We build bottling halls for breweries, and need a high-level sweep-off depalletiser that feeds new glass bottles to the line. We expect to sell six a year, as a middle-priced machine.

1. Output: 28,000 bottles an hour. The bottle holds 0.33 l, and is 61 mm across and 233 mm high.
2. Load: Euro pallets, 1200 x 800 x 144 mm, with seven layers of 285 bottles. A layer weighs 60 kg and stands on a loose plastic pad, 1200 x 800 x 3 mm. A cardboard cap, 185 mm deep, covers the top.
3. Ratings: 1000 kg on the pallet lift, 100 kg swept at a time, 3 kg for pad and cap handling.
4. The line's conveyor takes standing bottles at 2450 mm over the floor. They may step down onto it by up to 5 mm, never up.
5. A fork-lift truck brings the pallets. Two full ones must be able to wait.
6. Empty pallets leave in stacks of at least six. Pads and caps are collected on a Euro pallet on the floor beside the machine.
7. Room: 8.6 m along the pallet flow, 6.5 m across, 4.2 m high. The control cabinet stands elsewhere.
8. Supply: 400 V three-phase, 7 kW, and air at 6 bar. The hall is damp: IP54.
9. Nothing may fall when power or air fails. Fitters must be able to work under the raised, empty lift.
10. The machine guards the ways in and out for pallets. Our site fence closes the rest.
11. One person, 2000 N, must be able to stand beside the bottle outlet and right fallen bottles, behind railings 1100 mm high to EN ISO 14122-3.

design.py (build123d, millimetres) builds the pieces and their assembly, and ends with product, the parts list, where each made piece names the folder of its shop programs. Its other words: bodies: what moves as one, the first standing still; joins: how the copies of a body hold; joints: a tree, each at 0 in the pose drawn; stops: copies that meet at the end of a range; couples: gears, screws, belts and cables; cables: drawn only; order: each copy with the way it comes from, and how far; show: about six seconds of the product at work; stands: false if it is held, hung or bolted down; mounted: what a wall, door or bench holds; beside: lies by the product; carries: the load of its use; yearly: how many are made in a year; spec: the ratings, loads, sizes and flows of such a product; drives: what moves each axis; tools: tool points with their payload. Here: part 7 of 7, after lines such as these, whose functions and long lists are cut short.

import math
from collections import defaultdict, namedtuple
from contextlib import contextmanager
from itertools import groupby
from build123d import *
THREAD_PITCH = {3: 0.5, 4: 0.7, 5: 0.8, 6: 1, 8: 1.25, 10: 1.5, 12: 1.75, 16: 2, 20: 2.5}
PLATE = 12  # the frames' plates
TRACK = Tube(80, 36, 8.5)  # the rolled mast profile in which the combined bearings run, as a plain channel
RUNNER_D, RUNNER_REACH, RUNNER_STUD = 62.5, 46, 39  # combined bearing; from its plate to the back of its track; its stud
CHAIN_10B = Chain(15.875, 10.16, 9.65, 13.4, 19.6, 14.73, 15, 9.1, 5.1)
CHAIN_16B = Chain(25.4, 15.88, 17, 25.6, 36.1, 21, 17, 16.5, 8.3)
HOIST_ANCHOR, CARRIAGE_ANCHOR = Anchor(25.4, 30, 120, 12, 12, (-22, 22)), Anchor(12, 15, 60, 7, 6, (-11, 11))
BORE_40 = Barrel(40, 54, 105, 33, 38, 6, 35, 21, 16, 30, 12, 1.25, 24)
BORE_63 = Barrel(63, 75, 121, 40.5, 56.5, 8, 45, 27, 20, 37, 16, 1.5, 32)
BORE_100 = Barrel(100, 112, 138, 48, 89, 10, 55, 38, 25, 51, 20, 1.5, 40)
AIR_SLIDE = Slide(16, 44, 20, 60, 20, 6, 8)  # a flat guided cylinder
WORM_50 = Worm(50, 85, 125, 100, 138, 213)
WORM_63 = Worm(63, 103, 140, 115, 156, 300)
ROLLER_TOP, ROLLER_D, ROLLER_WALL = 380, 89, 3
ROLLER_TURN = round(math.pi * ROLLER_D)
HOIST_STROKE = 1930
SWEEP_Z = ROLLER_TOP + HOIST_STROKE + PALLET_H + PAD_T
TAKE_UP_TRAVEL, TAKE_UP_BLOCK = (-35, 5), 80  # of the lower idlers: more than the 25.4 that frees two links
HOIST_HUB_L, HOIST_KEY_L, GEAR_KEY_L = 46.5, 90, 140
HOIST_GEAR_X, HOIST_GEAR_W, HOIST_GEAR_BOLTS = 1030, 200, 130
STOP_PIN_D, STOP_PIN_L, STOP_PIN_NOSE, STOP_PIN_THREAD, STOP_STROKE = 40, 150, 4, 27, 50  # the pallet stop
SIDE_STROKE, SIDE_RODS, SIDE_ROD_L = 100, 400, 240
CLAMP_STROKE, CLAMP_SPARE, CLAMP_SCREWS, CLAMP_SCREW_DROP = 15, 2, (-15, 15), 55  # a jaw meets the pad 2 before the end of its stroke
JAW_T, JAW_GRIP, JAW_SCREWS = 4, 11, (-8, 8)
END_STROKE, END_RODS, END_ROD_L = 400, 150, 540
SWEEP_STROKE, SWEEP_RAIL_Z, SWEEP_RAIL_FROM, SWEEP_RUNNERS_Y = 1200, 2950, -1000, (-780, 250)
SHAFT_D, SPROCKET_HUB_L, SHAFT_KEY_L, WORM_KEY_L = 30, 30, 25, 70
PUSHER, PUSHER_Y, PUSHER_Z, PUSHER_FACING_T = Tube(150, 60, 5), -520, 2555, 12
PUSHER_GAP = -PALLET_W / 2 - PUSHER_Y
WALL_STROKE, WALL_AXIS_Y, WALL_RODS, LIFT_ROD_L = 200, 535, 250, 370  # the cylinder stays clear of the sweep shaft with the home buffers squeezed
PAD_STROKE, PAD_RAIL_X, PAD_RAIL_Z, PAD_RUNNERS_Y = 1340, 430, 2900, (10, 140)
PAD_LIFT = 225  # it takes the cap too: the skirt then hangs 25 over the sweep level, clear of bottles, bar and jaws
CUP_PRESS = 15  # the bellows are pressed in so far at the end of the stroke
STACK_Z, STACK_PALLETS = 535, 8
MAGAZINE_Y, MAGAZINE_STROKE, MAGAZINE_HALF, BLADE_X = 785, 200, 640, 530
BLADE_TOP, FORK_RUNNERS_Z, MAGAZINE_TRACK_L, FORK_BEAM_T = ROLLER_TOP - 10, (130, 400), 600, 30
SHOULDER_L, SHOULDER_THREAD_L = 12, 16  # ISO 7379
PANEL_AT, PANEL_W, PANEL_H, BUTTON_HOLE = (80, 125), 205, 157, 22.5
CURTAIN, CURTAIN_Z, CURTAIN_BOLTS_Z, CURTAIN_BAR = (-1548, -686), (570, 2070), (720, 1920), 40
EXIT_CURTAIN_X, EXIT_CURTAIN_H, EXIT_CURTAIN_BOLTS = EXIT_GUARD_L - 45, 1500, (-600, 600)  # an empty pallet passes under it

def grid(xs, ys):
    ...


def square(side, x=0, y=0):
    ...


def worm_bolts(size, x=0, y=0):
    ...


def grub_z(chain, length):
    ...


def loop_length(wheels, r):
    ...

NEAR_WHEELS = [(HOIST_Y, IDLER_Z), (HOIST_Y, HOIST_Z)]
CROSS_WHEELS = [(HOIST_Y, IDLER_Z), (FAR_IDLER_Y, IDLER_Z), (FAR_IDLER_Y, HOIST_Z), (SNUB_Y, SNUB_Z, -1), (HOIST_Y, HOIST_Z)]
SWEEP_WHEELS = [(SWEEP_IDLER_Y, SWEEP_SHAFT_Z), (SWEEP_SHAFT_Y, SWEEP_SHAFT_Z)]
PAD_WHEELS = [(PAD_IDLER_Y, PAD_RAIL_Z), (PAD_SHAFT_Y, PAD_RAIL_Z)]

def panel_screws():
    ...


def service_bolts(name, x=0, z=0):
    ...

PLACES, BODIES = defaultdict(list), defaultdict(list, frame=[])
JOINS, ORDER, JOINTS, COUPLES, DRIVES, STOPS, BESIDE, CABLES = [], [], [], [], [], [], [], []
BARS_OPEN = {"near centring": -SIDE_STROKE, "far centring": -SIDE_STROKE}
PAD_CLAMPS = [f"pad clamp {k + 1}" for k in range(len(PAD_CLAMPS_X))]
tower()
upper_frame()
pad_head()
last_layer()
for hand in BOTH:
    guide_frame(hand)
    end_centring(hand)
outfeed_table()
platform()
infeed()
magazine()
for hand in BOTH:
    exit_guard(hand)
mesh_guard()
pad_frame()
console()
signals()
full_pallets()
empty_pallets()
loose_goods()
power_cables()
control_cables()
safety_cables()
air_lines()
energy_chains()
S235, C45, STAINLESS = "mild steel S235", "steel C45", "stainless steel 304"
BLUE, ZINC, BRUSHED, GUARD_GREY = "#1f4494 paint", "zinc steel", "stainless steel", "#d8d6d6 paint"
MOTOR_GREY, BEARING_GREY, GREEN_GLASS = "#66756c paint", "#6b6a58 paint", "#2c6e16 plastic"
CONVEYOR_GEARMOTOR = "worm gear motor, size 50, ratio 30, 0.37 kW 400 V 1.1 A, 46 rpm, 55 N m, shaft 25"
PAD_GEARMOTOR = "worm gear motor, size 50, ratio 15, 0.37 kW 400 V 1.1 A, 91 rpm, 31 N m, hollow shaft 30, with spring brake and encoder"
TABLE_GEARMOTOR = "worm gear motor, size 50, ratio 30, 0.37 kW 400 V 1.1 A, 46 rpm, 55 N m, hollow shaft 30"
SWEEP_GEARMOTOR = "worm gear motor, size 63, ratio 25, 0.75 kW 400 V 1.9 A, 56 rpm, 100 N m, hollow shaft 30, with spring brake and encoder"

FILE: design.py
HOIST_GEARMOTOR = "bevel-helical gear motor, ratio 50, 4 kW 400 V 8.5 A, 29 rpm, 1250 N m, with spring brake and encoder"
PAD_CLAMP_SLIDE = "flat guided air cylinder, bore 16, stroke 15, with flow controls and two reed switches"
SUCTION_CUP = "bellows suction cup 50, stroke 20, on a holder M10 with side port"
GATE_HINGE = "weld-on spring hinge, self-closing, 84 long"
JUNCTION_BOX = "junction box 300 x 200 x 120, IP65, with terminals, two 24-pole 400 V 16 A sockets, a 108-pole 24 V socket and three M23 sockets"
AIR_UNIT = "air service unit G1/2: shut-off valve, filter, regulator 6 bar, lubricator, two-channel safety exhaust valve 24 V DC 4 W"
BEACON = "signal tower 24 V DC 6 W: red, amber, white and sounder"


def made(folder, material, finish, **more):
    return {"folder": folder, "material": material, "finish": finish, **more}


def unit(name, material, finish, grams, threads=(), **more):
    return {"bought": name, "material": material, "finish": finish, "grams": grams, **({"threads": list(threads)} if threads else {}), **more}


def prop(*description):
    return unit(*description, prop=True)


def female(d, start, end, pitch=None):
    return {"male": False, "d": d, "pitch": pitch or THREAD_PITCH[d], "from": list(start), "to": list(end)}


def taps(d, points, depth, z=0):
    return [female(d, (x, y, z), (x, y, z + depth)) for x, y in points]


def stud(d, z0, z1, pitch=None):
    return [{**female(d, (0, 0, z0), (0, 0, z1), pitch), "male": True}]


def flange_bolt(d, length, grams):
    return unit(f"hex flange bolt M{d} x {length}, class 8.8, zinc plated, DIN 6921", "steel", ZINC, grams, stud(d, 0, -length))


def nut_thread(d, pitch, length):
    return [female(d, (0, 0, 0), (0, 0, length), pitch)]


def flange_taps(size):
    return taps(8, worm_bolts(size), PLATE)


def hub_tap(hub, bore, z):
    return [female(8, (hub / 2, 0, z), (bore / 2, 0, z))]


def service_taps(name):
    return taps(6, service_bolts(name), 10)


def curtain_taps(bolts):
    return [female(5, (0, 0, z), (0, 12, z)) for z in bolts]


def cylinder_name(size, stroke):
    return f"ISO 15552 air cylinder, bore {size.bore}, stroke {stroke}, cushioned, with pilot check valves, flow controls and two reed switches"


def anchored_chain(size, chain, wheels, anchor, count, take_up=(0, 0)):
    """Its lengths end in connecting links on so many anchors, so each has an odd number of pitches. It is cut for the middle of the idler's take-up."""
    length = loop_length(wheels, chain.pitch / 2 / math.sin(math.pi / chain.teeth)) - count * (anchor.length - 2 * anchor.end) - sum(take_up)
    pitches = count + 2 * round((length / chain.pitch - count) / 2)
    return f"roller chain {size}, {pitches} pitches, with {2 * count} connecting links"


def barrel(size, stroke, grams):
    ends = taps(size.thread, square(size.screws), -16) + taps(size.thread, square(size.screws), 16, -size.length - stroke)
    return unit(cylinder_name(size, stroke), "aluminium", "anodised aluminium", grams, ends)


def piston_rod(size, stroke, grams):
    return unit(cylinder_name(size, stroke), C45, "chrome", grams, stud(size.stud, size.reach, size.reach + size.stud_l, size.stud_pitch))


ANCHORED = ("Foot plate", "Sole plate", "Bumper shoe", "Floor plate", "Post foot", "Floor bar", "Anchor lug")
CONVEYORS = ("loading rollers", "queue rollers", "lift rollers", "outfeed rollers")
OPEN = {**BARS_OPEN, "entry centring": -END_STROKE, "exit centring": -END_STROKE}
JAWS_UP = dict.fromkeys(PAD_CLAMPS, CLAMP_STROKE - CLAMP_SPARE)

product = {
    "name": "Sweep-off depalletiser for new glass bottles",
    "yearly": 6,
    "pieces": {
        "Head beam": made("head_beam", S235, BLUE),
        "Head beam cap": made("head_beam_cap", S235, BLUE),
        "Column top": made("column_top", S235, BLUE),
        "Right column": made("right_column", S235, BLUE),
        "Outer strip": made("outer_strip", S235, BLUE),
        "Inner strip": made("inner_strip", S235, BLUE),
        "Column foot": made("column_foot", S235, BLUE),
        "Hoist track": made("hoist_track", S235, BLUE),
        "Track stop": made("track_stop", S235, ZINC),
        "Boss": made("boss", S235, BLUE),
        "Shim": made("shim", S235, ZINC),
        "Left column": made("left_column", S235, BLUE),
        "Hole plug": unit("blanking plug for a 30 hole", "LDPE", "black plastic", 3),
        "Buffer": unit("rubber bump stop 25 x 20 with M6 stud", "rubber", "black rubber", 18, stud(6, 0, -10)),
        "Foot stud": {"bought": "ROD M16x110"},
        "Foot plate": made("foot_plate", S235, ZINC),
        "Sole plate": made("sole_plate", S235, ZINC),
        "Lift side": made("lift_side", S235, BLUE),
        "Lift beam": made("lift_beam", S235, BLUE),
        "Stand beam": made("stand_beam", S235, BLUE),
        "Motor plate": made("motor_plate", S235, BLUE),
        "Guide post": made("guide_post", S235, BLUE),
        "Pallet guide": made("pallet_guide", S235, ZINC),
        "Funnel": made("funnel", S235, ZINC),
        "Near corner plate": made("near_corner_plate", S235, BLUE),
        "Far corner plate": made("far_corner_plate", S235, BLUE),
        "Lift catch": made("lift_catch", S235, BLUE),
        "Lift carrier bracket": made("lift_carrier_bracket", S235, BLUE),
        "Pallet stop seat": made("pallet_stop_seat", S235, BLUE),
        "Pallet stop guide": made("pallet_stop_guide", S235, BLUE),
        "Pallet stop sleeve": made("pallet_stop_sleeve", S235, BLUE),
        "Pallet stop cylinder": barrel(BORE_40, STOP_STROKE, 660),
        "Pallet stop cylinder rod": piston_rod(BORE_40, STOP_STROKE, 290),
        "Pallet stop pin": made("pallet_stop_pin", C45, "steel"),
        "Conveyor gear case": unit(CONVEYOR_GEARMOTOR, "aluminium", MOTOR_GREY, 2600, flange_taps(WORM_50)),
        "Conveyor gear output": unit(CONVEYOR_GEARMOTOR, "steel", "steel", 1500),
        "Conveyor motor": unit(CONVEYOR_GEARMOTOR, "aluminium", MOTOR_GREY, 6000),
        "Drive sprocket": unit("sprocket 10B-1, 15 teeth, bore 25, keyway 8", "steel C45", "steel", 560, hub_tap(55, 25, grub_z(CHAIN_10B, SPROCKET_HUB_L))),
        "Roller tube": made("roller_tube", S235, ZINC),
        "Bearing head": unit("conveyor roller bearing head 89 x 3 with 6204-2RS", "steel", ZINC, 330),
        "Bearing head ring": unit("conveyor roller bearing head 89 x 3 with 6204-2RS", "steel", "steel", 120),
        "Sprocket head": unit("conveyor roller head 89 x 3, double sprocket 10B-1 15 teeth, with 6204-2RS", "steel", "grey steel", 1100),
        "Sprocket head ring": unit("conveyor roller head 89 x 3, double sprocket 10B-1 15 teeth, with 6204-2RS", "steel", "steel", 240),
        "Roller axle": made("roller_axle", C45, "steel"),
        "Roller chain": unit("roller chain 10B-1, 37 pitches, with offset link", "steel", "grey steel", 560),
        "Drive chain": unit("roller chain 10B-1, 50 pitches", "steel", "grey steel", 755),
        "Chain cover": made("chain_cover", "galvanised steel DX51D", ZINC),
        "Lift chain cover": made("lift_chain_cover", "galvanised steel DX51D", ZINC),
        "Drive guard": made("drive_guard", S235, BLUE),
        "Drive guard face": made("drive_guard_face", S235, BLUE),
        "Combined bearing ring": unit("combined bearing 62.5 with M20 stud and adjustable side roller", "bearing steel 100Cr6", "bright steel", 310),
        "Combined bearing stud": unit("combined bearing 62.5 with M20 stud and adjustable side roller", "bearing steel 100Cr6", "bright steel", 420, stud(20, 0, -RUNNER_STUD)),
        "Nyloc nut M20": {"bought": "ISO7040 M20"},
        "Limit switch": unit("inductive proximity switch M12 x 1, flush, 24 V DC PNP, 10 mA", "brass", "nickel", 30, stud(12, 0, 0.5 - TRACK.wall, 1)),
        "Safety switch": unit("fail-safe inductive switch M12 x 1, two channels, 24 V DC, 30 mA", "brass", "nickel", 40, stud(12, 0, 0.5 - TRACK.wall, 1)),
        "Hoist shaft": made("hoist_shaft", C45, "steel"),
        "Hoist drive shaft": made("hoist_drive_shaft", C45, "steel"),
        "Hoist coupling": unit("two-piece rigid clamp coupling, bore 55 with keyway, 100 x 150, 2500 N m", C45, "blackened steel", 5900),
        "Hoist sprocket": unit("sprocket 16B-1, 17 teeth, hardened, bore 55, keyway 16 in line with a tooth gap", "steel C45", "steel", 2300,
                               hub_tap(95, 55, grub_z(CHAIN_16B, HOIST_HUB_L - 10))),
        "Counterweight": made("counterweight", S235, BLUE),
        "Weight lug": made("weight_lug", S235, BLUE),
        "Weight shoe": made("weight_shoe", "HDPE", "white plastic"),
        "Shoe sleeve": made("shoe_sleeve", S235, ZINC),
        "Flange bolt M10x40": flange_bolt(10, 40, 38),
        "Base plate": made("base_plate", S235, BLUE),
        "Take-up block": made("take_up_block", S235, BLUE),
        "Take-up lug": made("take_up_lug", S235, BLUE, threads=taps(10, [(0, 0)], PLATE)),
        "Double idler pin": made("double_idler_pin", C45, "steel"),
        "Hoist idler": unit("idler sprocket 16B-1, 17 teeth, with ball bearing, bore 25", "steel C45", "steel", 1700),
        "Hoist idler ring": unit("idler sprocket 16B-1, 17 teeth, with ball bearing, bore 25", "bearing steel 100Cr6", "bright steel", 100),
        "Idler spacer": made("idler_spacer", C45, "steel"),
        "Flange bolt M10x25": flange_bolt(10, 25, 30),
        "Idler pin": made("idler_pin", C45, "steel"),
        "Cross tie": made("cross_tie", S235, BLUE),
        "Tie nut plate": made("tie_nut_plate", S235, BLUE),
        "Bearing head plate": made("bearing_head_plate", S235, BLUE),
        "Idler head plate": made("idler_head_plate", S235, BLUE),
        "Hoist bearing": unit("four-bolt flange bearing UCF211 with two grub screws, bore 55", "cast iron", BEARING_GREY, 3030),
        "Hoist bearing ring": unit("four-bolt flange bearing UCF211 with two grub screws, bore 55", "bearing steel 100Cr6", "bright steel", 472),
        "Near chain": unit(anchored_chain("16B-1", CHAIN_16B, NEAR_WHEELS, HOIST_ANCHOR, 2, TAKE_UP_TRAVEL), "steel", "blackened steel", 17700),
        "Cross chain": unit(anchored_chain("16B-1", CHAIN_16B, CROSS_WHEELS, HOIST_ANCHOR, 2, TAKE_UP_TRAVEL), "steel", "blackened steel", 24200),
        "Hoist anchor": made("hoist_anchor", C45, ZINC),
        "Level block": made("level_block", S235, ZINC),
        "Drive head plate": made("drive_head_plate", S235, BLUE),
        "Standoff": made("standoff", C45, "steel"),
        "Hoist gear case": unit(HOIST_GEARMOTOR, "cast iron", MOTOR_GREY, 42000, taps(12, square(HOIST_GEAR_BOLTS), 24)),
        "Hoist gear output": unit(HOIST_GEARMOTOR, "steel", "steel", 12000),
        "Hoist motor": unit(HOIST_GEARMOTOR, "aluminium", MOTOR_GREY, 28000),
        "Hoist brake": unit(HOIST_GEARMOTOR, "steel", MOTOR_GREY, 7000),
        "Hoist encoder": unit(HOIST_GEARMOTOR, "aluminium", "black paint", 350),
        "Torque plate": made("torque_plate", S235, BLUE),
        "Lower cover": made("lower_cover", S235, BLUE),
        "Upper cover": made("upper_cover", S235, BLUE),
        "Column bracket": made("column_bracket", S235, BLUE),
        "Wing arm": made("wing_arm", S235, BLUE),
        "Wing post": made("wing_post", S235, BLUE),
        "Entry wing": made("entry_wing", STAINLESS, BRUSHED),
        "Far entry wing": made("far_entry_wing", STAINLESS, BRUSHED),
        "Sweep rail": made("sweep_rail", S235, BLUE),
        "Sweep switch rail": made("sweep_switch_rail", S235, BLUE),
        "Pad rail": made("pad_rail", S235, BLUE),
        "Pad beam": made("pad_beam", S235, BLUE),
        "Beam hood": made("beam_hood", S235, BLUE),
        "Rail stub": made("rail_stub", S235, BLUE),
        "Bridge": made("bridge", S235, BLUE),
        "Sweep bearing plate": made("sweep_bearing_plate", S235, BLUE),
        "Sweep torque arm": made("sweep_torque_arm", S235, BLUE),
        "Pad torque arm": made("pad_torque_arm", S235, BLUE),
        "Sweep idler plate": made("sweep_idler_plate", S235, BLUE),
        "Rail lug": made("rail_lug", S235, BLUE),
        "Rail bracket": made("rail_bracket", S235, BLUE),
        "Trough": made("trough", S235, BLUE),
        "Trough post": made("trough_post", S235, BLUE),
        "End link": unit("end link of an energy chain 44 x 20, R 65", "PA6-GF30", "black plastic", 13),
        "Rail block": made("rail_block", S235, ZINC),
        "Sweep side": made("sweep_side", S235, BLUE),
        "Sweep beam": made("sweep_beam", S235, BLUE),
        "Clamp shelf": made("clamp_shelf", S235, BLUE),
        "Pusher arm": made("pusher_arm", S235, BLUE),
        "Pusher elbow": made("pusher_elbow", S235, BLUE),
        "Pusher flange": made("pusher_flange", S235, BLUE),
        "Stop wall seat": made("stop_wall_seat", S235, BLUE),
        "Sweep carrier arm": made("sweep_carrier_arm", S235, BLUE),
        "Pusher": made("pusher", STAINLESS, BRUSHED),
        "Pusher boss": made("pusher_boss", STAINLESS, BRUSHED),
        "Pusher facing": made("pusher_facing", "HDPE", "white plastic"),
        "Stop wall cylinder": barrel(BORE_40, WALL_STROKE, 1060),
        "Stop wall cylinder rod": piston_rod(BORE_40, WALL_STROKE, 600),
        "Ball bush": unit("long linear ball bush 20 with oval flange, sealed", "bearing steel 100Cr6", "bright steel", 290),
        "Lift rod": made("lift_rod", "hardened shaft steel", "bright steel"),
        "Stop wall": made("stop_wall", STAINLESS, BRUSHED),
        "Pad side": made("pad_side", S235, BLUE),
        "Pad anchor shelf": made("pad_anchor_shelf", S235, BLUE),
        "Pad deck": made("pad_deck", S235, BLUE),
        "Pad carrier arm": made("pad_carrier_arm", S235, BLUE),
        "Pad cylinder": barrel(BORE_63, PAD_LIFT, 2150),
        "Pad cylinder rod": piston_rod(BORE_63, PAD_LIFT, 1010),
        "Ejector": unit("vacuum ejector with 24 V DC valve 2 W and vacuum switch", "aluminium", "#2a2d31 plastic", 220),
        "Terminal box": unit("terminal box 110 x 110 x 108, IP65", "PC", "#e8e6e0 plastic", 380),
        "Sweep shaft": made("sweep_shaft", C45, "steel"),
        "Sweep drive shaft": made("sweep_drive_shaft", C45, "steel"),
        "Sweep coupling": unit("two-piece rigid clamp coupling, bore 30 with keyway, 53 x 83, 500 N m", C45, "blackened steel", 880),
        "Sweep gear case": unit(SWEEP_GEARMOTOR, "aluminium", MOTOR_GREY, 4300, flange_taps(WORM_63)),
        "Sweep gear output": unit(SWEEP_GEARMOTOR, "steel", "steel", 2000),
        "Sweep motor": unit(SWEEP_GEARMOTOR, "aluminium", MOTOR_GREY, 13500),
        "Shaft sprocket": unit("sprocket 10B-1, 15 teeth, bore 30, keyway 8", "steel C45", "steel", 540, hub_tap(57, SHAFT_D, grub_z(CHAIN_10B, SPROCKET_HUB_L))),
        "Flange bearing": unit("two-bolt flange bearing UCFL206 with two grub screws, bore 30", "cast iron", BEARING_GREY, 780),
        "Flange bearing ring": unit("two-bolt flange bearing UCFL206 with two grub screws, bore 30", "bearing steel 100Cr6", "bright steel", 150),
        "Flange bolt M12x30": flange_bolt(12, 30, 50),
        "Washer M16": {"bought": "ISO7089 M16"},
        "Idler sleeve": made("idler_sleeve", C45, "steel"),
        "Pad idler sleeve": made("pad_idler_sleeve", C45, "steel"),
        "Small idler": unit("idler sprocket 10B-1, 15 teeth, with ball bearing, bore 16", "steel C45", "steel", 300),
        "Small idler ring": unit("idler sprocket 10B-1, 15 teeth, with ball bearing, bore 16", "bearing steel 100Cr6", "bright steel", 45),
        "Nyloc nut M16": {"bought": "ISO7040 M16"},
        "Sweep chain": unit(anchored_chain("10B-1", CHAIN_10B, SWEEP_WHEELS, CARRIAGE_ANCHOR, 1), "steel", "grey steel", 2900),
        "Carriage anchor": made("carriage_anchor", C45, ZINC),
        "Pad shaft": made("pad_shaft", C45, "steel"),
        "Pad gear case": unit(PAD_GEARMOTOR, "aluminium", MOTOR_GREY, 2600, flange_taps(WORM_50)),
        "Pad gear output": unit(PAD_GEARMOTOR, "steel", "steel", 1000),
        "Pad motor": unit(PAD_GEARMOTOR, "aluminium", MOTOR_GREY, 8000),
        "Pad chain": unit(anchored_chain("10B-1", CHAIN_10B, PAD_WHEELS, CARRIAGE_ANCHOR, 1), "steel", "grey steel", 3900),
        "Pad head plate": made("pad_head_plate", S235, BLUE),
        "Cup arm": made("cup_arm", S235, BLUE),
        "Cup holder": unit(SUCTION_CUP, "steel", "blackened steel", 45, stud(10, 0, PLATE)),
        "Suction cup": unit(SUCTION_CUP, "rubber NBR", "#1c2340 rubber", 30),
        "Pallet": prop("Euro pallet 1200 x 800", "pine", "pine", 22000),
        "Blue pad": prop("blue layer pad 1200 x 800 x 3", "PP", "#2f5fae plastic", 2600),
        "Layer": prop("layer of 285 bottles 0.33 l", "glass", GREEN_GLASS, 60000),
        "Upright": made("upright", S235, BLUE),
        "Wall beam": made("wall_beam", S235, BLUE),
        "Wall beam end": made("wall_beam_end", S235, BLUE),
        "Side beam": made("side_beam", S235, BLUE),
        "Guide wall": made("guide_wall", STAINLESS, BRUSHED),
        "Side cylinder": barrel(BORE_40, SIDE_STROKE, 760),
        "Side cylinder rod": piston_rod(BORE_40, SIDE_STROKE, 370),
        "Side rod": made("side_rod", "hardened shaft steel", "bright steel"),
        "Centring bar": made("centring_bar", STAINLESS, BRUSHED),
        "Centring facing": made("centring_facing", "HDPE", "white plastic"),
        "Near centring bar": made("near_centring_bar", STAINLESS, BRUSHED),
        "Near centring facing": made("near_centring_facing", "HDPE", "white plastic"),
        "Pad clamp": unit(PAD_CLAMP_SLIDE, "aluminium", "anodised aluminium", 170),
        "Pad clamp rod": unit(PAD_CLAMP_SLIDE, "steel", "chrome", 75, taps(4, grid(JAW_SCREWS, [0]), AIR_SLIDE.reach)),
        "Pad clamp jaw": made("pad_clamp_jaw", STAINLESS, BRUSHED),
        "Pad anvil": made("pad_anvil", STAINLESS, BRUSHED),
        "Anvil shelf": made("anvil_shelf", STAINLESS, BRUSHED),
        "Gusset": made("gusset", S235, BLUE),
        "End beam": made("end_beam", S235, BLUE),
        "End beam cap": made("end_beam_cap", S235, BLUE),
        "Pillow seat": made("pillow_seat", S235, BLUE),
        "Tilt lock": made("tilt_lock", S235, BLUE),
        "Cradle plate": made("cradle_plate", S235, BLUE),
        "Cradle ear": made("cradle_ear", S235, BLUE),
        "Trunnion": made("trunnion", S235, BLUE),
        "Pillow block": unit("pillow block bearing UCP204 with two grub screws, bore 20", "cast iron", BEARING_GREY, 650),
        "End cylinder": barrel(BORE_63, END_STROKE, 2800),
        "End cylinder rod": piston_rod(BORE_63, END_STROKE, 1450),
        "Plain bush": unit("long linear plain bush 20 with oval flange, self-lubricating bronze liners and wipers", "steel", "bright steel", 320),
        "End rod": made("end_rod", "hardened shaft steel", "bright steel"),
        "End yoke": made("end_yoke", STAINLESS, BRUSHED),
        "End arm": made("end_arm", STAINLESS, BRUSHED),
        "End centring plate": made("end_centring_plate", STAINLESS, BRUSHED),
        "Service plate": made("service_plate", S235, BLUE),
        "Upper rear guard": made("upper_rear_guard", S235, BLUE),
        "Lower rear guard": made("lower_rear_guard", S235, BLUE),
        "Wall carrier bracket": made("wall_carrier_bracket", S235, BLUE),
        "Junction box": unit(JUNCTION_BOX, "steel", "#cfd0cb paint", 5200, service_taps("Junction box")),
        "Valve terminal": unit("valve terminal, eleven 5/3 valves, centre exhausted, 24 V DC 1 W", "aluminium", "#8c9196 plastic", 2100, service_taps("Valve terminal")),
        "Air unit": unit(AIR_UNIT, "aluminium", "#9aa0a6 paint", 2600, service_taps("Air unit")),
        "Ring terminal": unit("insulated earth lug for an M6 stud and 6 mm2 wire", "copper", "#e6c228 plastic", 2),
        "Stop plate": made("stop_plate", STAINLESS, BRUSHED),
        "Plate rest": made("plate_rest", S235, BLUE),
        "Photocell tab": made("photocell_tab", S235, BLUE),
        "Cell tab": made("cell_tab", S235, BLUE),
        "Photocell": unit("laser photocell with background suppression, for glass, 24 V DC PNP, 25 mA, range 1 m", "ABS", "#20242a plastic", 40),
        "Table beam": made("table_beam", S235, BLUE),
        "Table leg": made("table_leg", S235, BLUE),
        "Foot lug": made("foot_lug", S235, BLUE),
        "Table cross tie": made("table_cross_tie", S235, BLUE),
        "Table long tie": made("table_long_tie", S235, BLUE),
        "Table bed": made("table_bed", STAINLESS, BRUSHED),
        "Bed bar": made("bed_bar", STAINLESS, BRUSHED),
        "Drum tube": made("drum_tube", S235, "steel"),
        "Drum stub": made("drum_stub", S235, "steel"),
        "Drum disc": made("drum_disc", S235, "steel"),
        "Drum drive stub": made("drum_drive_stub", S235, "steel"),
        "Nose tube": made("nose_tube", S235, "steel"),
        "Nose bush": made("nose_bush", S235, "steel"),
        "Nose shaft": made("nose_shaft", S235, "steel"),
        "Table side": made("table_side", STAINLESS, BRUSHED),
        "Table guide post": made("table_guide_post", STAINLESS, BRUSHED),
        "Table guide": made("table_guide", STAINLESS, BRUSHED),
        "Jack lug": made("jack_lug", STAINLESS, BRUSHED),
        "Table drive side": made("table_drive_side", STAINLESS, BRUSHED),
        "Drum plate": made("drum_plate", S235, ZINC),
        "Table gear case": unit(TABLE_GEARMOTOR, "aluminium", MOTOR_GREY, 2600, flange_taps(WORM_50)),
        "Table gear output": unit(TABLE_GEARMOTOR, "steel", "steel", 1000),
        "Table motor": unit(TABLE_GEARMOTOR, "aluminium", MOTOR_GREY, 6000),
        "Table belt": unit("accumulation belt with a low-friction polyester face, 1240 x 6330 x 3, spliced in place", "rubber", "#3c4a44 rubber", 25600),
        "Gate post": made("gate_post", S235, BLUE),
        "Floor plate": made("floor_plate", S235, BLUE),
        "Railing post": made("railing_post", S235, BLUE),
        "Deck leg": made("deck_leg", S235, BLUE),
        "Deck beam": made("deck_beam", S235, BLUE),
        "Deck joist": made("deck_joist", S235, BLUE),
        "Deck": made("deck", S235, BLUE),
        "Long rail": made("long_rail", S235, BLUE),
        "End post": made("end_post", S235, BLUE),
        "End rail": made("end_rail", S235, BLUE),
        "Ladder stile": made("ladder_stile", S235, BLUE),
        "Ladder stay": made("ladder_stay", S235, BLUE),
        "Rung": made("rung", S235, BLUE),
        "Step plate": made("step_plate", S235, BLUE),
        "End toe board": made("end_toe_board", S235, BLUE),
        "Outer toe board": made("outer_toe_board", S235, BLUE),
        "Inner toe board": made("inner_toe_board", S235, BLUE),
        "Gate rail": made("gate_rail", S235, BLUE),
        "Gate stile": made("gate_stile", S235, BLUE),
        "Gate stop": made("gate_stop", S235, BLUE),
        "Gate hinge": unit(GATE_HINGE, S235, BLUE, 180),
        "Gate hinge leaf": unit(GATE_HINGE, S235, BLUE, 130),
        "Tube plug 80": unit("ribbed tube plug 80 x 80", "LDPE", "black plastic", 35),
        "Tube plug 50": unit("ribbed tube plug 50 x 50", "LDPE", "black plastic", 13),
        "Tube plug 30": unit("ribbed tube plug 30 x 30", "LDPE", "black plastic", 5),
        "Tube plug 40": unit("ribbed tube plug 40 x 40", "LDPE", "black plastic", 9),
        "Tube plug 20": unit("ribbed tube plug 20 x 40", "LDPE", "black plastic", 5),
        "Infeed side": made("infeed_side", S235, BLUE),
        "Stand leg": made("stand_leg", S235, BLUE),
        "End ear": made("end_ear", S235, BLUE),
        "Bumper": made("bumper", S235, BLUE),
        "Bumper leg": made("bumper_leg", S235, BLUE),
        "Leg nut plate": made("leg_nut_plate", S235, BLUE),
        "Bumper shoe": made("bumper_shoe", S235, BLUE),
        "End bar": made("end_bar", S235, BLUE),
        "End bar cap": made("end_bar_cap", S235, BLUE),
        "Splice plate": made("splice_plate", S235, ZINC),
        "Magazine base": made("magazine_base", S235, BLUE),
        "Floor bar": made("floor_bar", S235, BLUE),
        "Base rib": made("base_rib", S235, BLUE),
        "Anchor lug": made("anchor_lug", S235, BLUE),
        "Magazine track": made("magazine_track", S235, BLUE),
        "Magazine cylinder": barrel(BORE_100, MAGAZINE_STROKE, 5000),
        "Magazine cylinder rod": piston_rod(BORE_100, MAGAZINE_STROKE, 1900),
        "Fork beam": made("fork_beam", S235, BLUE),
        "Fork blade": made("fork_blade", S235, BLUE),
        "Outfeed side": made("outfeed_side", S235, BLUE),
        "Outfeed chain cover": made("outfeed_chain_cover", "galvanised steel DX51D", ZINC),
        "Finger post": made("finger_post", S235, BLUE),
        "Finger foot": made("finger_foot", S235, BLUE),
        "Finger arm": made("finger_arm", S235, BLUE),
        "Finger rail": made("finger_rail", S235, BLUE),
        "Finger lug": made("finger_lug", S235, BLUE),
        "Finger sensor post": made("finger_sensor_post", S235, BLUE),
        "Guard stile": made("guard_stile", S235, GUARD_GREY),
        "Guard rail": made("guard_rail", S235, GUARD_GREY),
        "Guard tab": made("guard_tab", S235, GUARD_GREY),
        "Mesh": unit("welded wire mesh 40 x 40 x 3, cut to size", S235, GUARD_GREY, 8000),
        "Exit guard": made("exit_guard", S235, BLUE),
        "Pin holder": made("pin_holder", S235, BLUE),
        "Service pin": unit("ball-lock pin 16 x 320 with collar and knob", "alloy steel 42CrMo4", ZINC, 680),
        "Pad frame post": made("pad_frame_post", S235, BLUE),
        "Pad frame low arm": made("pad_frame_low_arm", S235, BLUE),
        "Pad frame rail": made("pad_frame_rail", S235, BLUE),
        "Pad frame bar": made("pad_frame_bar", S235, BLUE),
        "Pad frame top arm": made("pad_frame_top_arm", S235, BLUE),
        "Pad frame flange": made("pad_frame_flange", S235, BLUE),
        "Pad frame tab": made("pad_frame_tab", S235, BLUE),
        "Console post": made("console_post", S235, BLUE),
        "Post foot": made("post_foot", S235, BLUE),
        "Console head": made("console_head", S235, BLUE),
        "Console box": made("console_box", STAINLESS, BRUSHED),
        "Clinch nut": {"bought": "CLINCH M4", "material": "stainless steel 17-4PH", "finish": BRUSHED},  # the hardened kind, for stainless sheet
        "Console side": made("console_side", STAINLESS, BRUSHED),
        "Cable gland": unit("cable gland M20 x 1.5 for cables 7 to 13", "PA6", "grey plastic", 12, stud(20, 0, -9, 1.5)),
        "Gland nut": unit("gland nut M20 x 1.5", "PA6", "grey plastic", 3, nut_thread(20, 1.5, 5)),
        "Console lid": made("console_lid", STAINLESS, BRUSHED),
        "Lid seal": unit("self-adhesive EPDM foam strip 8 x 4.5, cut to length", "foam", "black rubber", 3),
        "Touch panel": unit("touch panel 5.7 inch, 24 V DC 12 W", "ABS", "#dccfc0 plastic", 750, taps(4, [(x - PANEL_AT[0], y - PANEL_AT[1]) for x, y in panel_screws()], 7)),
        "Touch screen": unit("touch panel 5.7 inch, 24 V DC 12 W", "glass", "#5a5866 plastic", 60),
        "Stop button": unit("emergency stop mushroom head 40, for a 22.5 hole", "PA6", "red plastic", 60, stud(22, 0, -18, 1)),
        "Selector": unit("selector switch head, for a 22.5 hole", "PA6", "black plastic", 35, stud(22, 0, -18, 1)),
        "Push button": unit("push button head, for a 22.5 hole", "PA6", "white plastic", 30, stud(22, 0, -18, 1)),
        "White lamp": unit("indicator head, white, for a 22.5 hole", "PC", "white plastic", 25, stud(22, 0, -18, 1)),
        "Red lamp": unit("indicator head, red, for a 22.5 hole", "PC", "red plastic", 25, stud(22, 0, -18, 1)),
        "Lid lock": unit("quarter-turn lock insert, for a 22.5 hole", "zinc", "chrome", 45, stud(22, 0, -18, 1)),
        "Contact block": unit("ring nut with contact or LED block, 24 V DC", "PA6", "#3a3d42 plastic", 35, nut_thread(22, 1, 17.5)),
        "Lock nut": unit("nut M22 x 1 of the lock insert", "steel", ZINC, 9, nut_thread(22, 1, 6)),
        "Red tier": unit(BEACON, "PC", "#e0483c plastic", 70),
        "Amber tier": unit(BEACON, "PC", "#f0b23c plastic", 70),
        "White tier": unit(BEACON, "PC", "#eef0ea plastic", 70),
        "Beacon sounder": unit(BEACON, "PC", "#25272b plastic", 70),
        "Beacon stem": unit(BEACON, "PC", "#25272b plastic", 180),
        "Stop station": unit("emergency stop box 72 x 72, two NC contacts, 24 V DC", "PC", "#e6c228 plastic", 170),
        "Stop station button": unit("emergency stop box 72 x 72, two NC contacts, 24 V DC", "PA6", "red plastic", 30),
        "Curtain stand": made("curtain_stand", S235, BLUE),
        "Muting bar": made("muting_bar", S235, BLUE),
        "Sensor post": made("sensor_post", S235, BLUE),
        "Light curtain": unit("safety light curtain, 1500 high, 24 V DC 5 W, with muting", "aluminium", "#e8c84a paint", 2400, curtain_taps(CURTAIN_BOLTS_Z)),

        "Exit curtain": unit("safety light curtain, 1500 high, 24 V DC 5 W", "aluminium", "#e8c84a paint", 2400, curtain_taps(EXIT_CURTAIN_BOLTS)),
        "Flange bolt M5x12": flange_bolt(5, 12, 4),
        "Packed layer": prop("packed layer of 285 bottles 0.33 l", "glass", GREEN_GLASS, 60000),
        "Green pad": prop("green layer pad 1200 x 800 x 3", "PP", "#3f9a58 plastic", 2600),
        "Cap": prop("cardboard cap", "card", "#dca87c paint", 900),
        "Finger": made("finger", S235, ZINC),
        "Shoulder screw": unit("shoulder screw ISO7379 12 x 12, M10", "alloy steel 42CrMo4", "blackened steel", 33, stud(10, 0, -SHOULDER_THREAD_L)),
        "Blue pads": prop("bundle of blue pads", "PP", "#3f78b0 plastic", 22000),
        "Green pads": prop("bundle of green pads", "PP", "#3f9a6a plastic", 22000),
        "Dark pad": prop("dark layer pad 1200 x 800 x 3", "PP", "#3d4560 plastic", 2600),
        "Spare pad": prop("spare layer pad 1200 x 800 x 3", "PP", "#6fb0ea plastic", 2600),
        "Table bottles": prop("646 bottles 0.33 l on the table", "glass", GREEN_GLASS, 136000),
        "Bolt M5x8": {"bought": "ISO4017 M5x8"},
        "Bolt M6x12": {"bought": "ISO4017 M6x12"},
        "Bolt M6x16": {"bought": "ISO4017 M6x16"},
        "Bolt M8x10": {"bought": "ISO4017 M8x10"},
        "Bolt M8x16": {"bought": "ISO4017 M8x16"},
        "Bolt M8x20": {"bought": "ISO4017 M8x20"},
        "Bolt M8x25": {"bought": "ISO4017 M8x25"},
        "Bolt M10x16": {"bought": "ISO4017 M10x16"},
        "Bolt M10x20": {"bought": "ISO4017 M10x20"},
        "Bolt M10x25": {"bought": "ISO4017 M10x25"},
        "Bolt M10x30": {"bought": "ISO4017 M10x30"},
        "Bolt M10x45": {"bought": "ISO4017 M10x45"},
        "Bolt M10x70": {"bought": "ISO4017 M10x70"},
        "Bolt M12x20": {"bought": "ISO4017 M12x20"},
        "Bolt M12x25": {"bought": "ISO4017 M12x25"},
        "Bolt M12x30": {"bought": "ISO4017 M12x30"},
        "Bolt M12x55": {"bought": "ISO4017 M12x55"},
        "Bolt M16x30": {"bought": "ISO4017 M16x30"},
        "Bolt M16x50": {"bought": "ISO4017 M16x50"},
        "Bolt M16x120": {"bought": "ISO4017 M16x120"},
        "Bolt M16x130": {"bought": "ISO4017 M16x130"},
        "Cap screw M3x20": {"bought": "ISO4762 M3x20"},
        "Cap screw M4x8": {"bought": "ISO4762 M4x8"},
        "Cap screw M4x10": {"bought": "ISO4762 M4x10"},
        "Cap screw M5x12": {"bought": "ISO4762 M5x12"},
        "Cap screw M5x25": {"bought": "ISO4762 M5x25"},
        "Cap screw M5x50": {"bought": "ISO4762 M5x50"},
        "Cap screw M5x40": {"bought": "ISO4762 M5x40"},
        "Cap screw M6x16": {"bought": "ISO4762 M6x16"},
        "Cap screw M6x20": {"bought": "ISO4762 M6x20"},
        "Cap screw M6x25": {"bought": "ISO4762 M6x25"},
        "Cap screw M8x25": {"bought": "ISO4762 M8x25"},
        "Countersunk screw M4x10": {"bought": "ISO10642 M4x10"},
        "Countersunk screw M5x20": {"bought": "ISO10642 M5x20"},
        "Countersunk screw M6x30": {"bought": "ISO10642 M6x30"},
        "Grub screw M8x10": {"bought": "ISO4026 M8x10"},
        "Grub screw M8x60": {"bought": "ISO4026 M8x60"},
        "Key 8x7x25": unit("round-ended shaft key 8 x 7 x 25 to DIN 6885 A", C45, "steel", 10),
        "Key 8x7x70": unit("round-ended shaft key 8 x 7 x 70 to DIN 6885 A", C45, "steel", 29),
        "Key 16x10x63": unit("round-ended shaft key 16 x 10 x 63 to DIN 6885 A", C45, "steel", 75),
        "Key 16x10x90": unit("round-ended shaft key 16 x 10 x 90 to DIN 6885 A", C45, "steel", 108),
        "Key 16x10x140": unit("round-ended shaft key 16 x 10 x 140 to DIN 6885 A", C45, "steel", 168),
        "Nut M6": {"bought": "ISO4032 M6"},
        "Nut M8": {"bought": "ISO4032 M8"},
        "Nut M10": {"bought": "ISO4032 M10"},
        "Nut M12": {"bought": "ISO4032 M12"},
        "Nut M16": {"bought": "ISO4032 M16"},
        "Rod nut M12": {"bought": "ISO4035 M12x1.25"},
        "Rod nut M16": {"bought": "ISO4035 M16x1.5"},
        "Rod nut M20": {"bought": "ISO4035 M20x1.5"},
    },
    "bodies": BODIES,
    "joins": JOINS,
    "joints": JOINTS,
    "couples": COUPLES,
    "drives": DRIVES,  # those of the hoist, the sweep and the pad traverse are given as forces in their chains
    "stops": STOPS,
    "order": ORDER,
    "tools": [
        {"on": "Lift side-1", "at": [0, 0, ROLLER_TOP + HOIST_STROKE], "payload_kg": 1000},
        {"on": "Pusher facing-1", "at": [0, PUSHER_Y, PUSHER_Z], "payload_kg": 100},
        {"on": "Pad head plate-1", "at": [0, -PAD_STROKE, SWEEP_Z + PAD_LIFT - CUP_PRESS], "payload_kg": 3},
    ],
    "stands": False,
    # Floor anchors go through the holes in these plates, and are left off
    "mounted": [f"{piece}-{k + 1}" for piece in ANCHORED for k in range(len(PLACES[piece]))],
    "beside": BESIDE,
    # Supply: the cabinet, which stands apart on 400 V three-phase, 32 A, plugs into the junction box.
    #   400 V: hoist inverter 4 kW 9.5 A, sweep inverter 0.75 kW 2.4 A, six inverters of 0.37 kW 1.3 A for the four conveyors, the pad traverse and the table.
    #     Each has its own breaker, and its own three poles in the two 24-pole sockets (16 A a pole); three brake contactors take six more poles.
    #     Hoist cable 4 x 2.5 + 2 x 1 mm2, the others 4 x 1.5 + 2 x 1 mm2; the extra pair feeds the brake of the hoist, the sweep and the pad traverse.
    #     The supply's earth goes on to the stud on the service plate in 6 mm2, and in each motor cable to the motor and the frame that it is bolted to.
    #   24 V DC, fused at 5 A: touch panel 0.5 A, valves, exhaust valve and ejector 0.7 A, light curtains 0.8 A, beacon 0.3 A, encoders.8 A.
    #     It comes in by the 108-pole socket, with the stop circuit, the sensors and the bus of the console and the valve terminal.
    #   Air, 6 bar: service unit, safety exhaust valve, valve terminal, two hoses to each cylinder and one to the ejector; the pad clamps share a valve, and their anvil has its own.
    #   The lines to the lift, the sweep carriage and the pad carriage run in energy chains.
    # Inputs: each of the three encoders goes to its inverter by a screened lead and an M23 socket,
    #.
    #   The hoist starts only with a pallet at the stop or the lift empty, and both gaps free; it creeps over the last 40 to each level.
    # Stop circuit: three stop buttons, both light curtains, the platform's gate switch and the hoist's two final limits open a two-channel relay,
    #   which is reset only at the console. It takes the torque off all inverters, drops the three brakes, and lets the exhaust valve vent the air supply.
    #   For work under the raised lift, the two service pins go through the near columns, under the lift's catches.
    "cables": CABLES,
    "carries": [{"on": ["Deck-1"], "newtons": 2000}, {"on": [f"Roller tube-{k}" for k in range(3, 10)], "newtons": 10000}],
    "spec": {
        "grams": 4000000,
        "size": [7800, 5880, 3730],
        "volts": 400,
        "watts": 7000,
        "ip": 54,
    },
    # A pallet's cycle: the lift stops with the cap at sweep level, and the pad head carries it off. Then, for each layer, the bars and plates close,
    #   the anvil goes in under the pad (but for the last, on the pallet's deck), the jaws shut, the pusher sweeps, and the head takes the pad.
    "show": [
        {"move": {"hoist": -HOIST_STROKE, **OPEN, **JAWS_UP, "magazine": STACK_Z - BLADE_TOP}, "seconds": 1},
        {"move": {**dict.fromkeys(CONVEYORS, 360), "first pallet": ROLLER_TURN, "second pallet": ROLLER_TURN, "pallet stop": -STOP_STROKE, "pad anvil": CLAMP_STROKE,
                  "magazine": MAGAZINE_STROKE, "empty pallets": BLADE_TOP + MAGAZINE_STROKE - STACK_Z}, "seconds": 0.5},
        {"move": {"hoist": 0, "pallet stop": 0, "pad anvil": 0, "magazine": STACK_Z - BLADE_TOP, "empty pallets": 0}, "seconds": 1.1},
        {"move": {**dict.fromkeys(OPEN, 0), "magazine": 0, "sweep": PUSHER_GAP}, "seconds": 0.5},
        {"move": {**dict.fromkeys(PAD_CLAMPS, 0), "stop wall": WALL_STROKE}, "seconds": 0.3},
        {"move": {"sweep": SWEEP_STROKE, "layer": SWEEP_STROKE - PUSHER_GAP, "table belt": 90, "table bottles": ROLLER_TURN / 4}, "seconds": 1.1},
        {"move": {**JAWS_UP, "stop wall": 0, "pad traverse": PAD_STROKE}, "seconds": 0.8},
        {"move": {"pad lift": PAD_LIFT - CUP_PRESS, "near centring": -SIDE_STROKE}, "seconds": 0.3},
        {"move": {"pad lift": 0}, "seconds": 0.3},
        {"move": {"pad traverse": 0}, "seconds": 0.8},
    ],
}
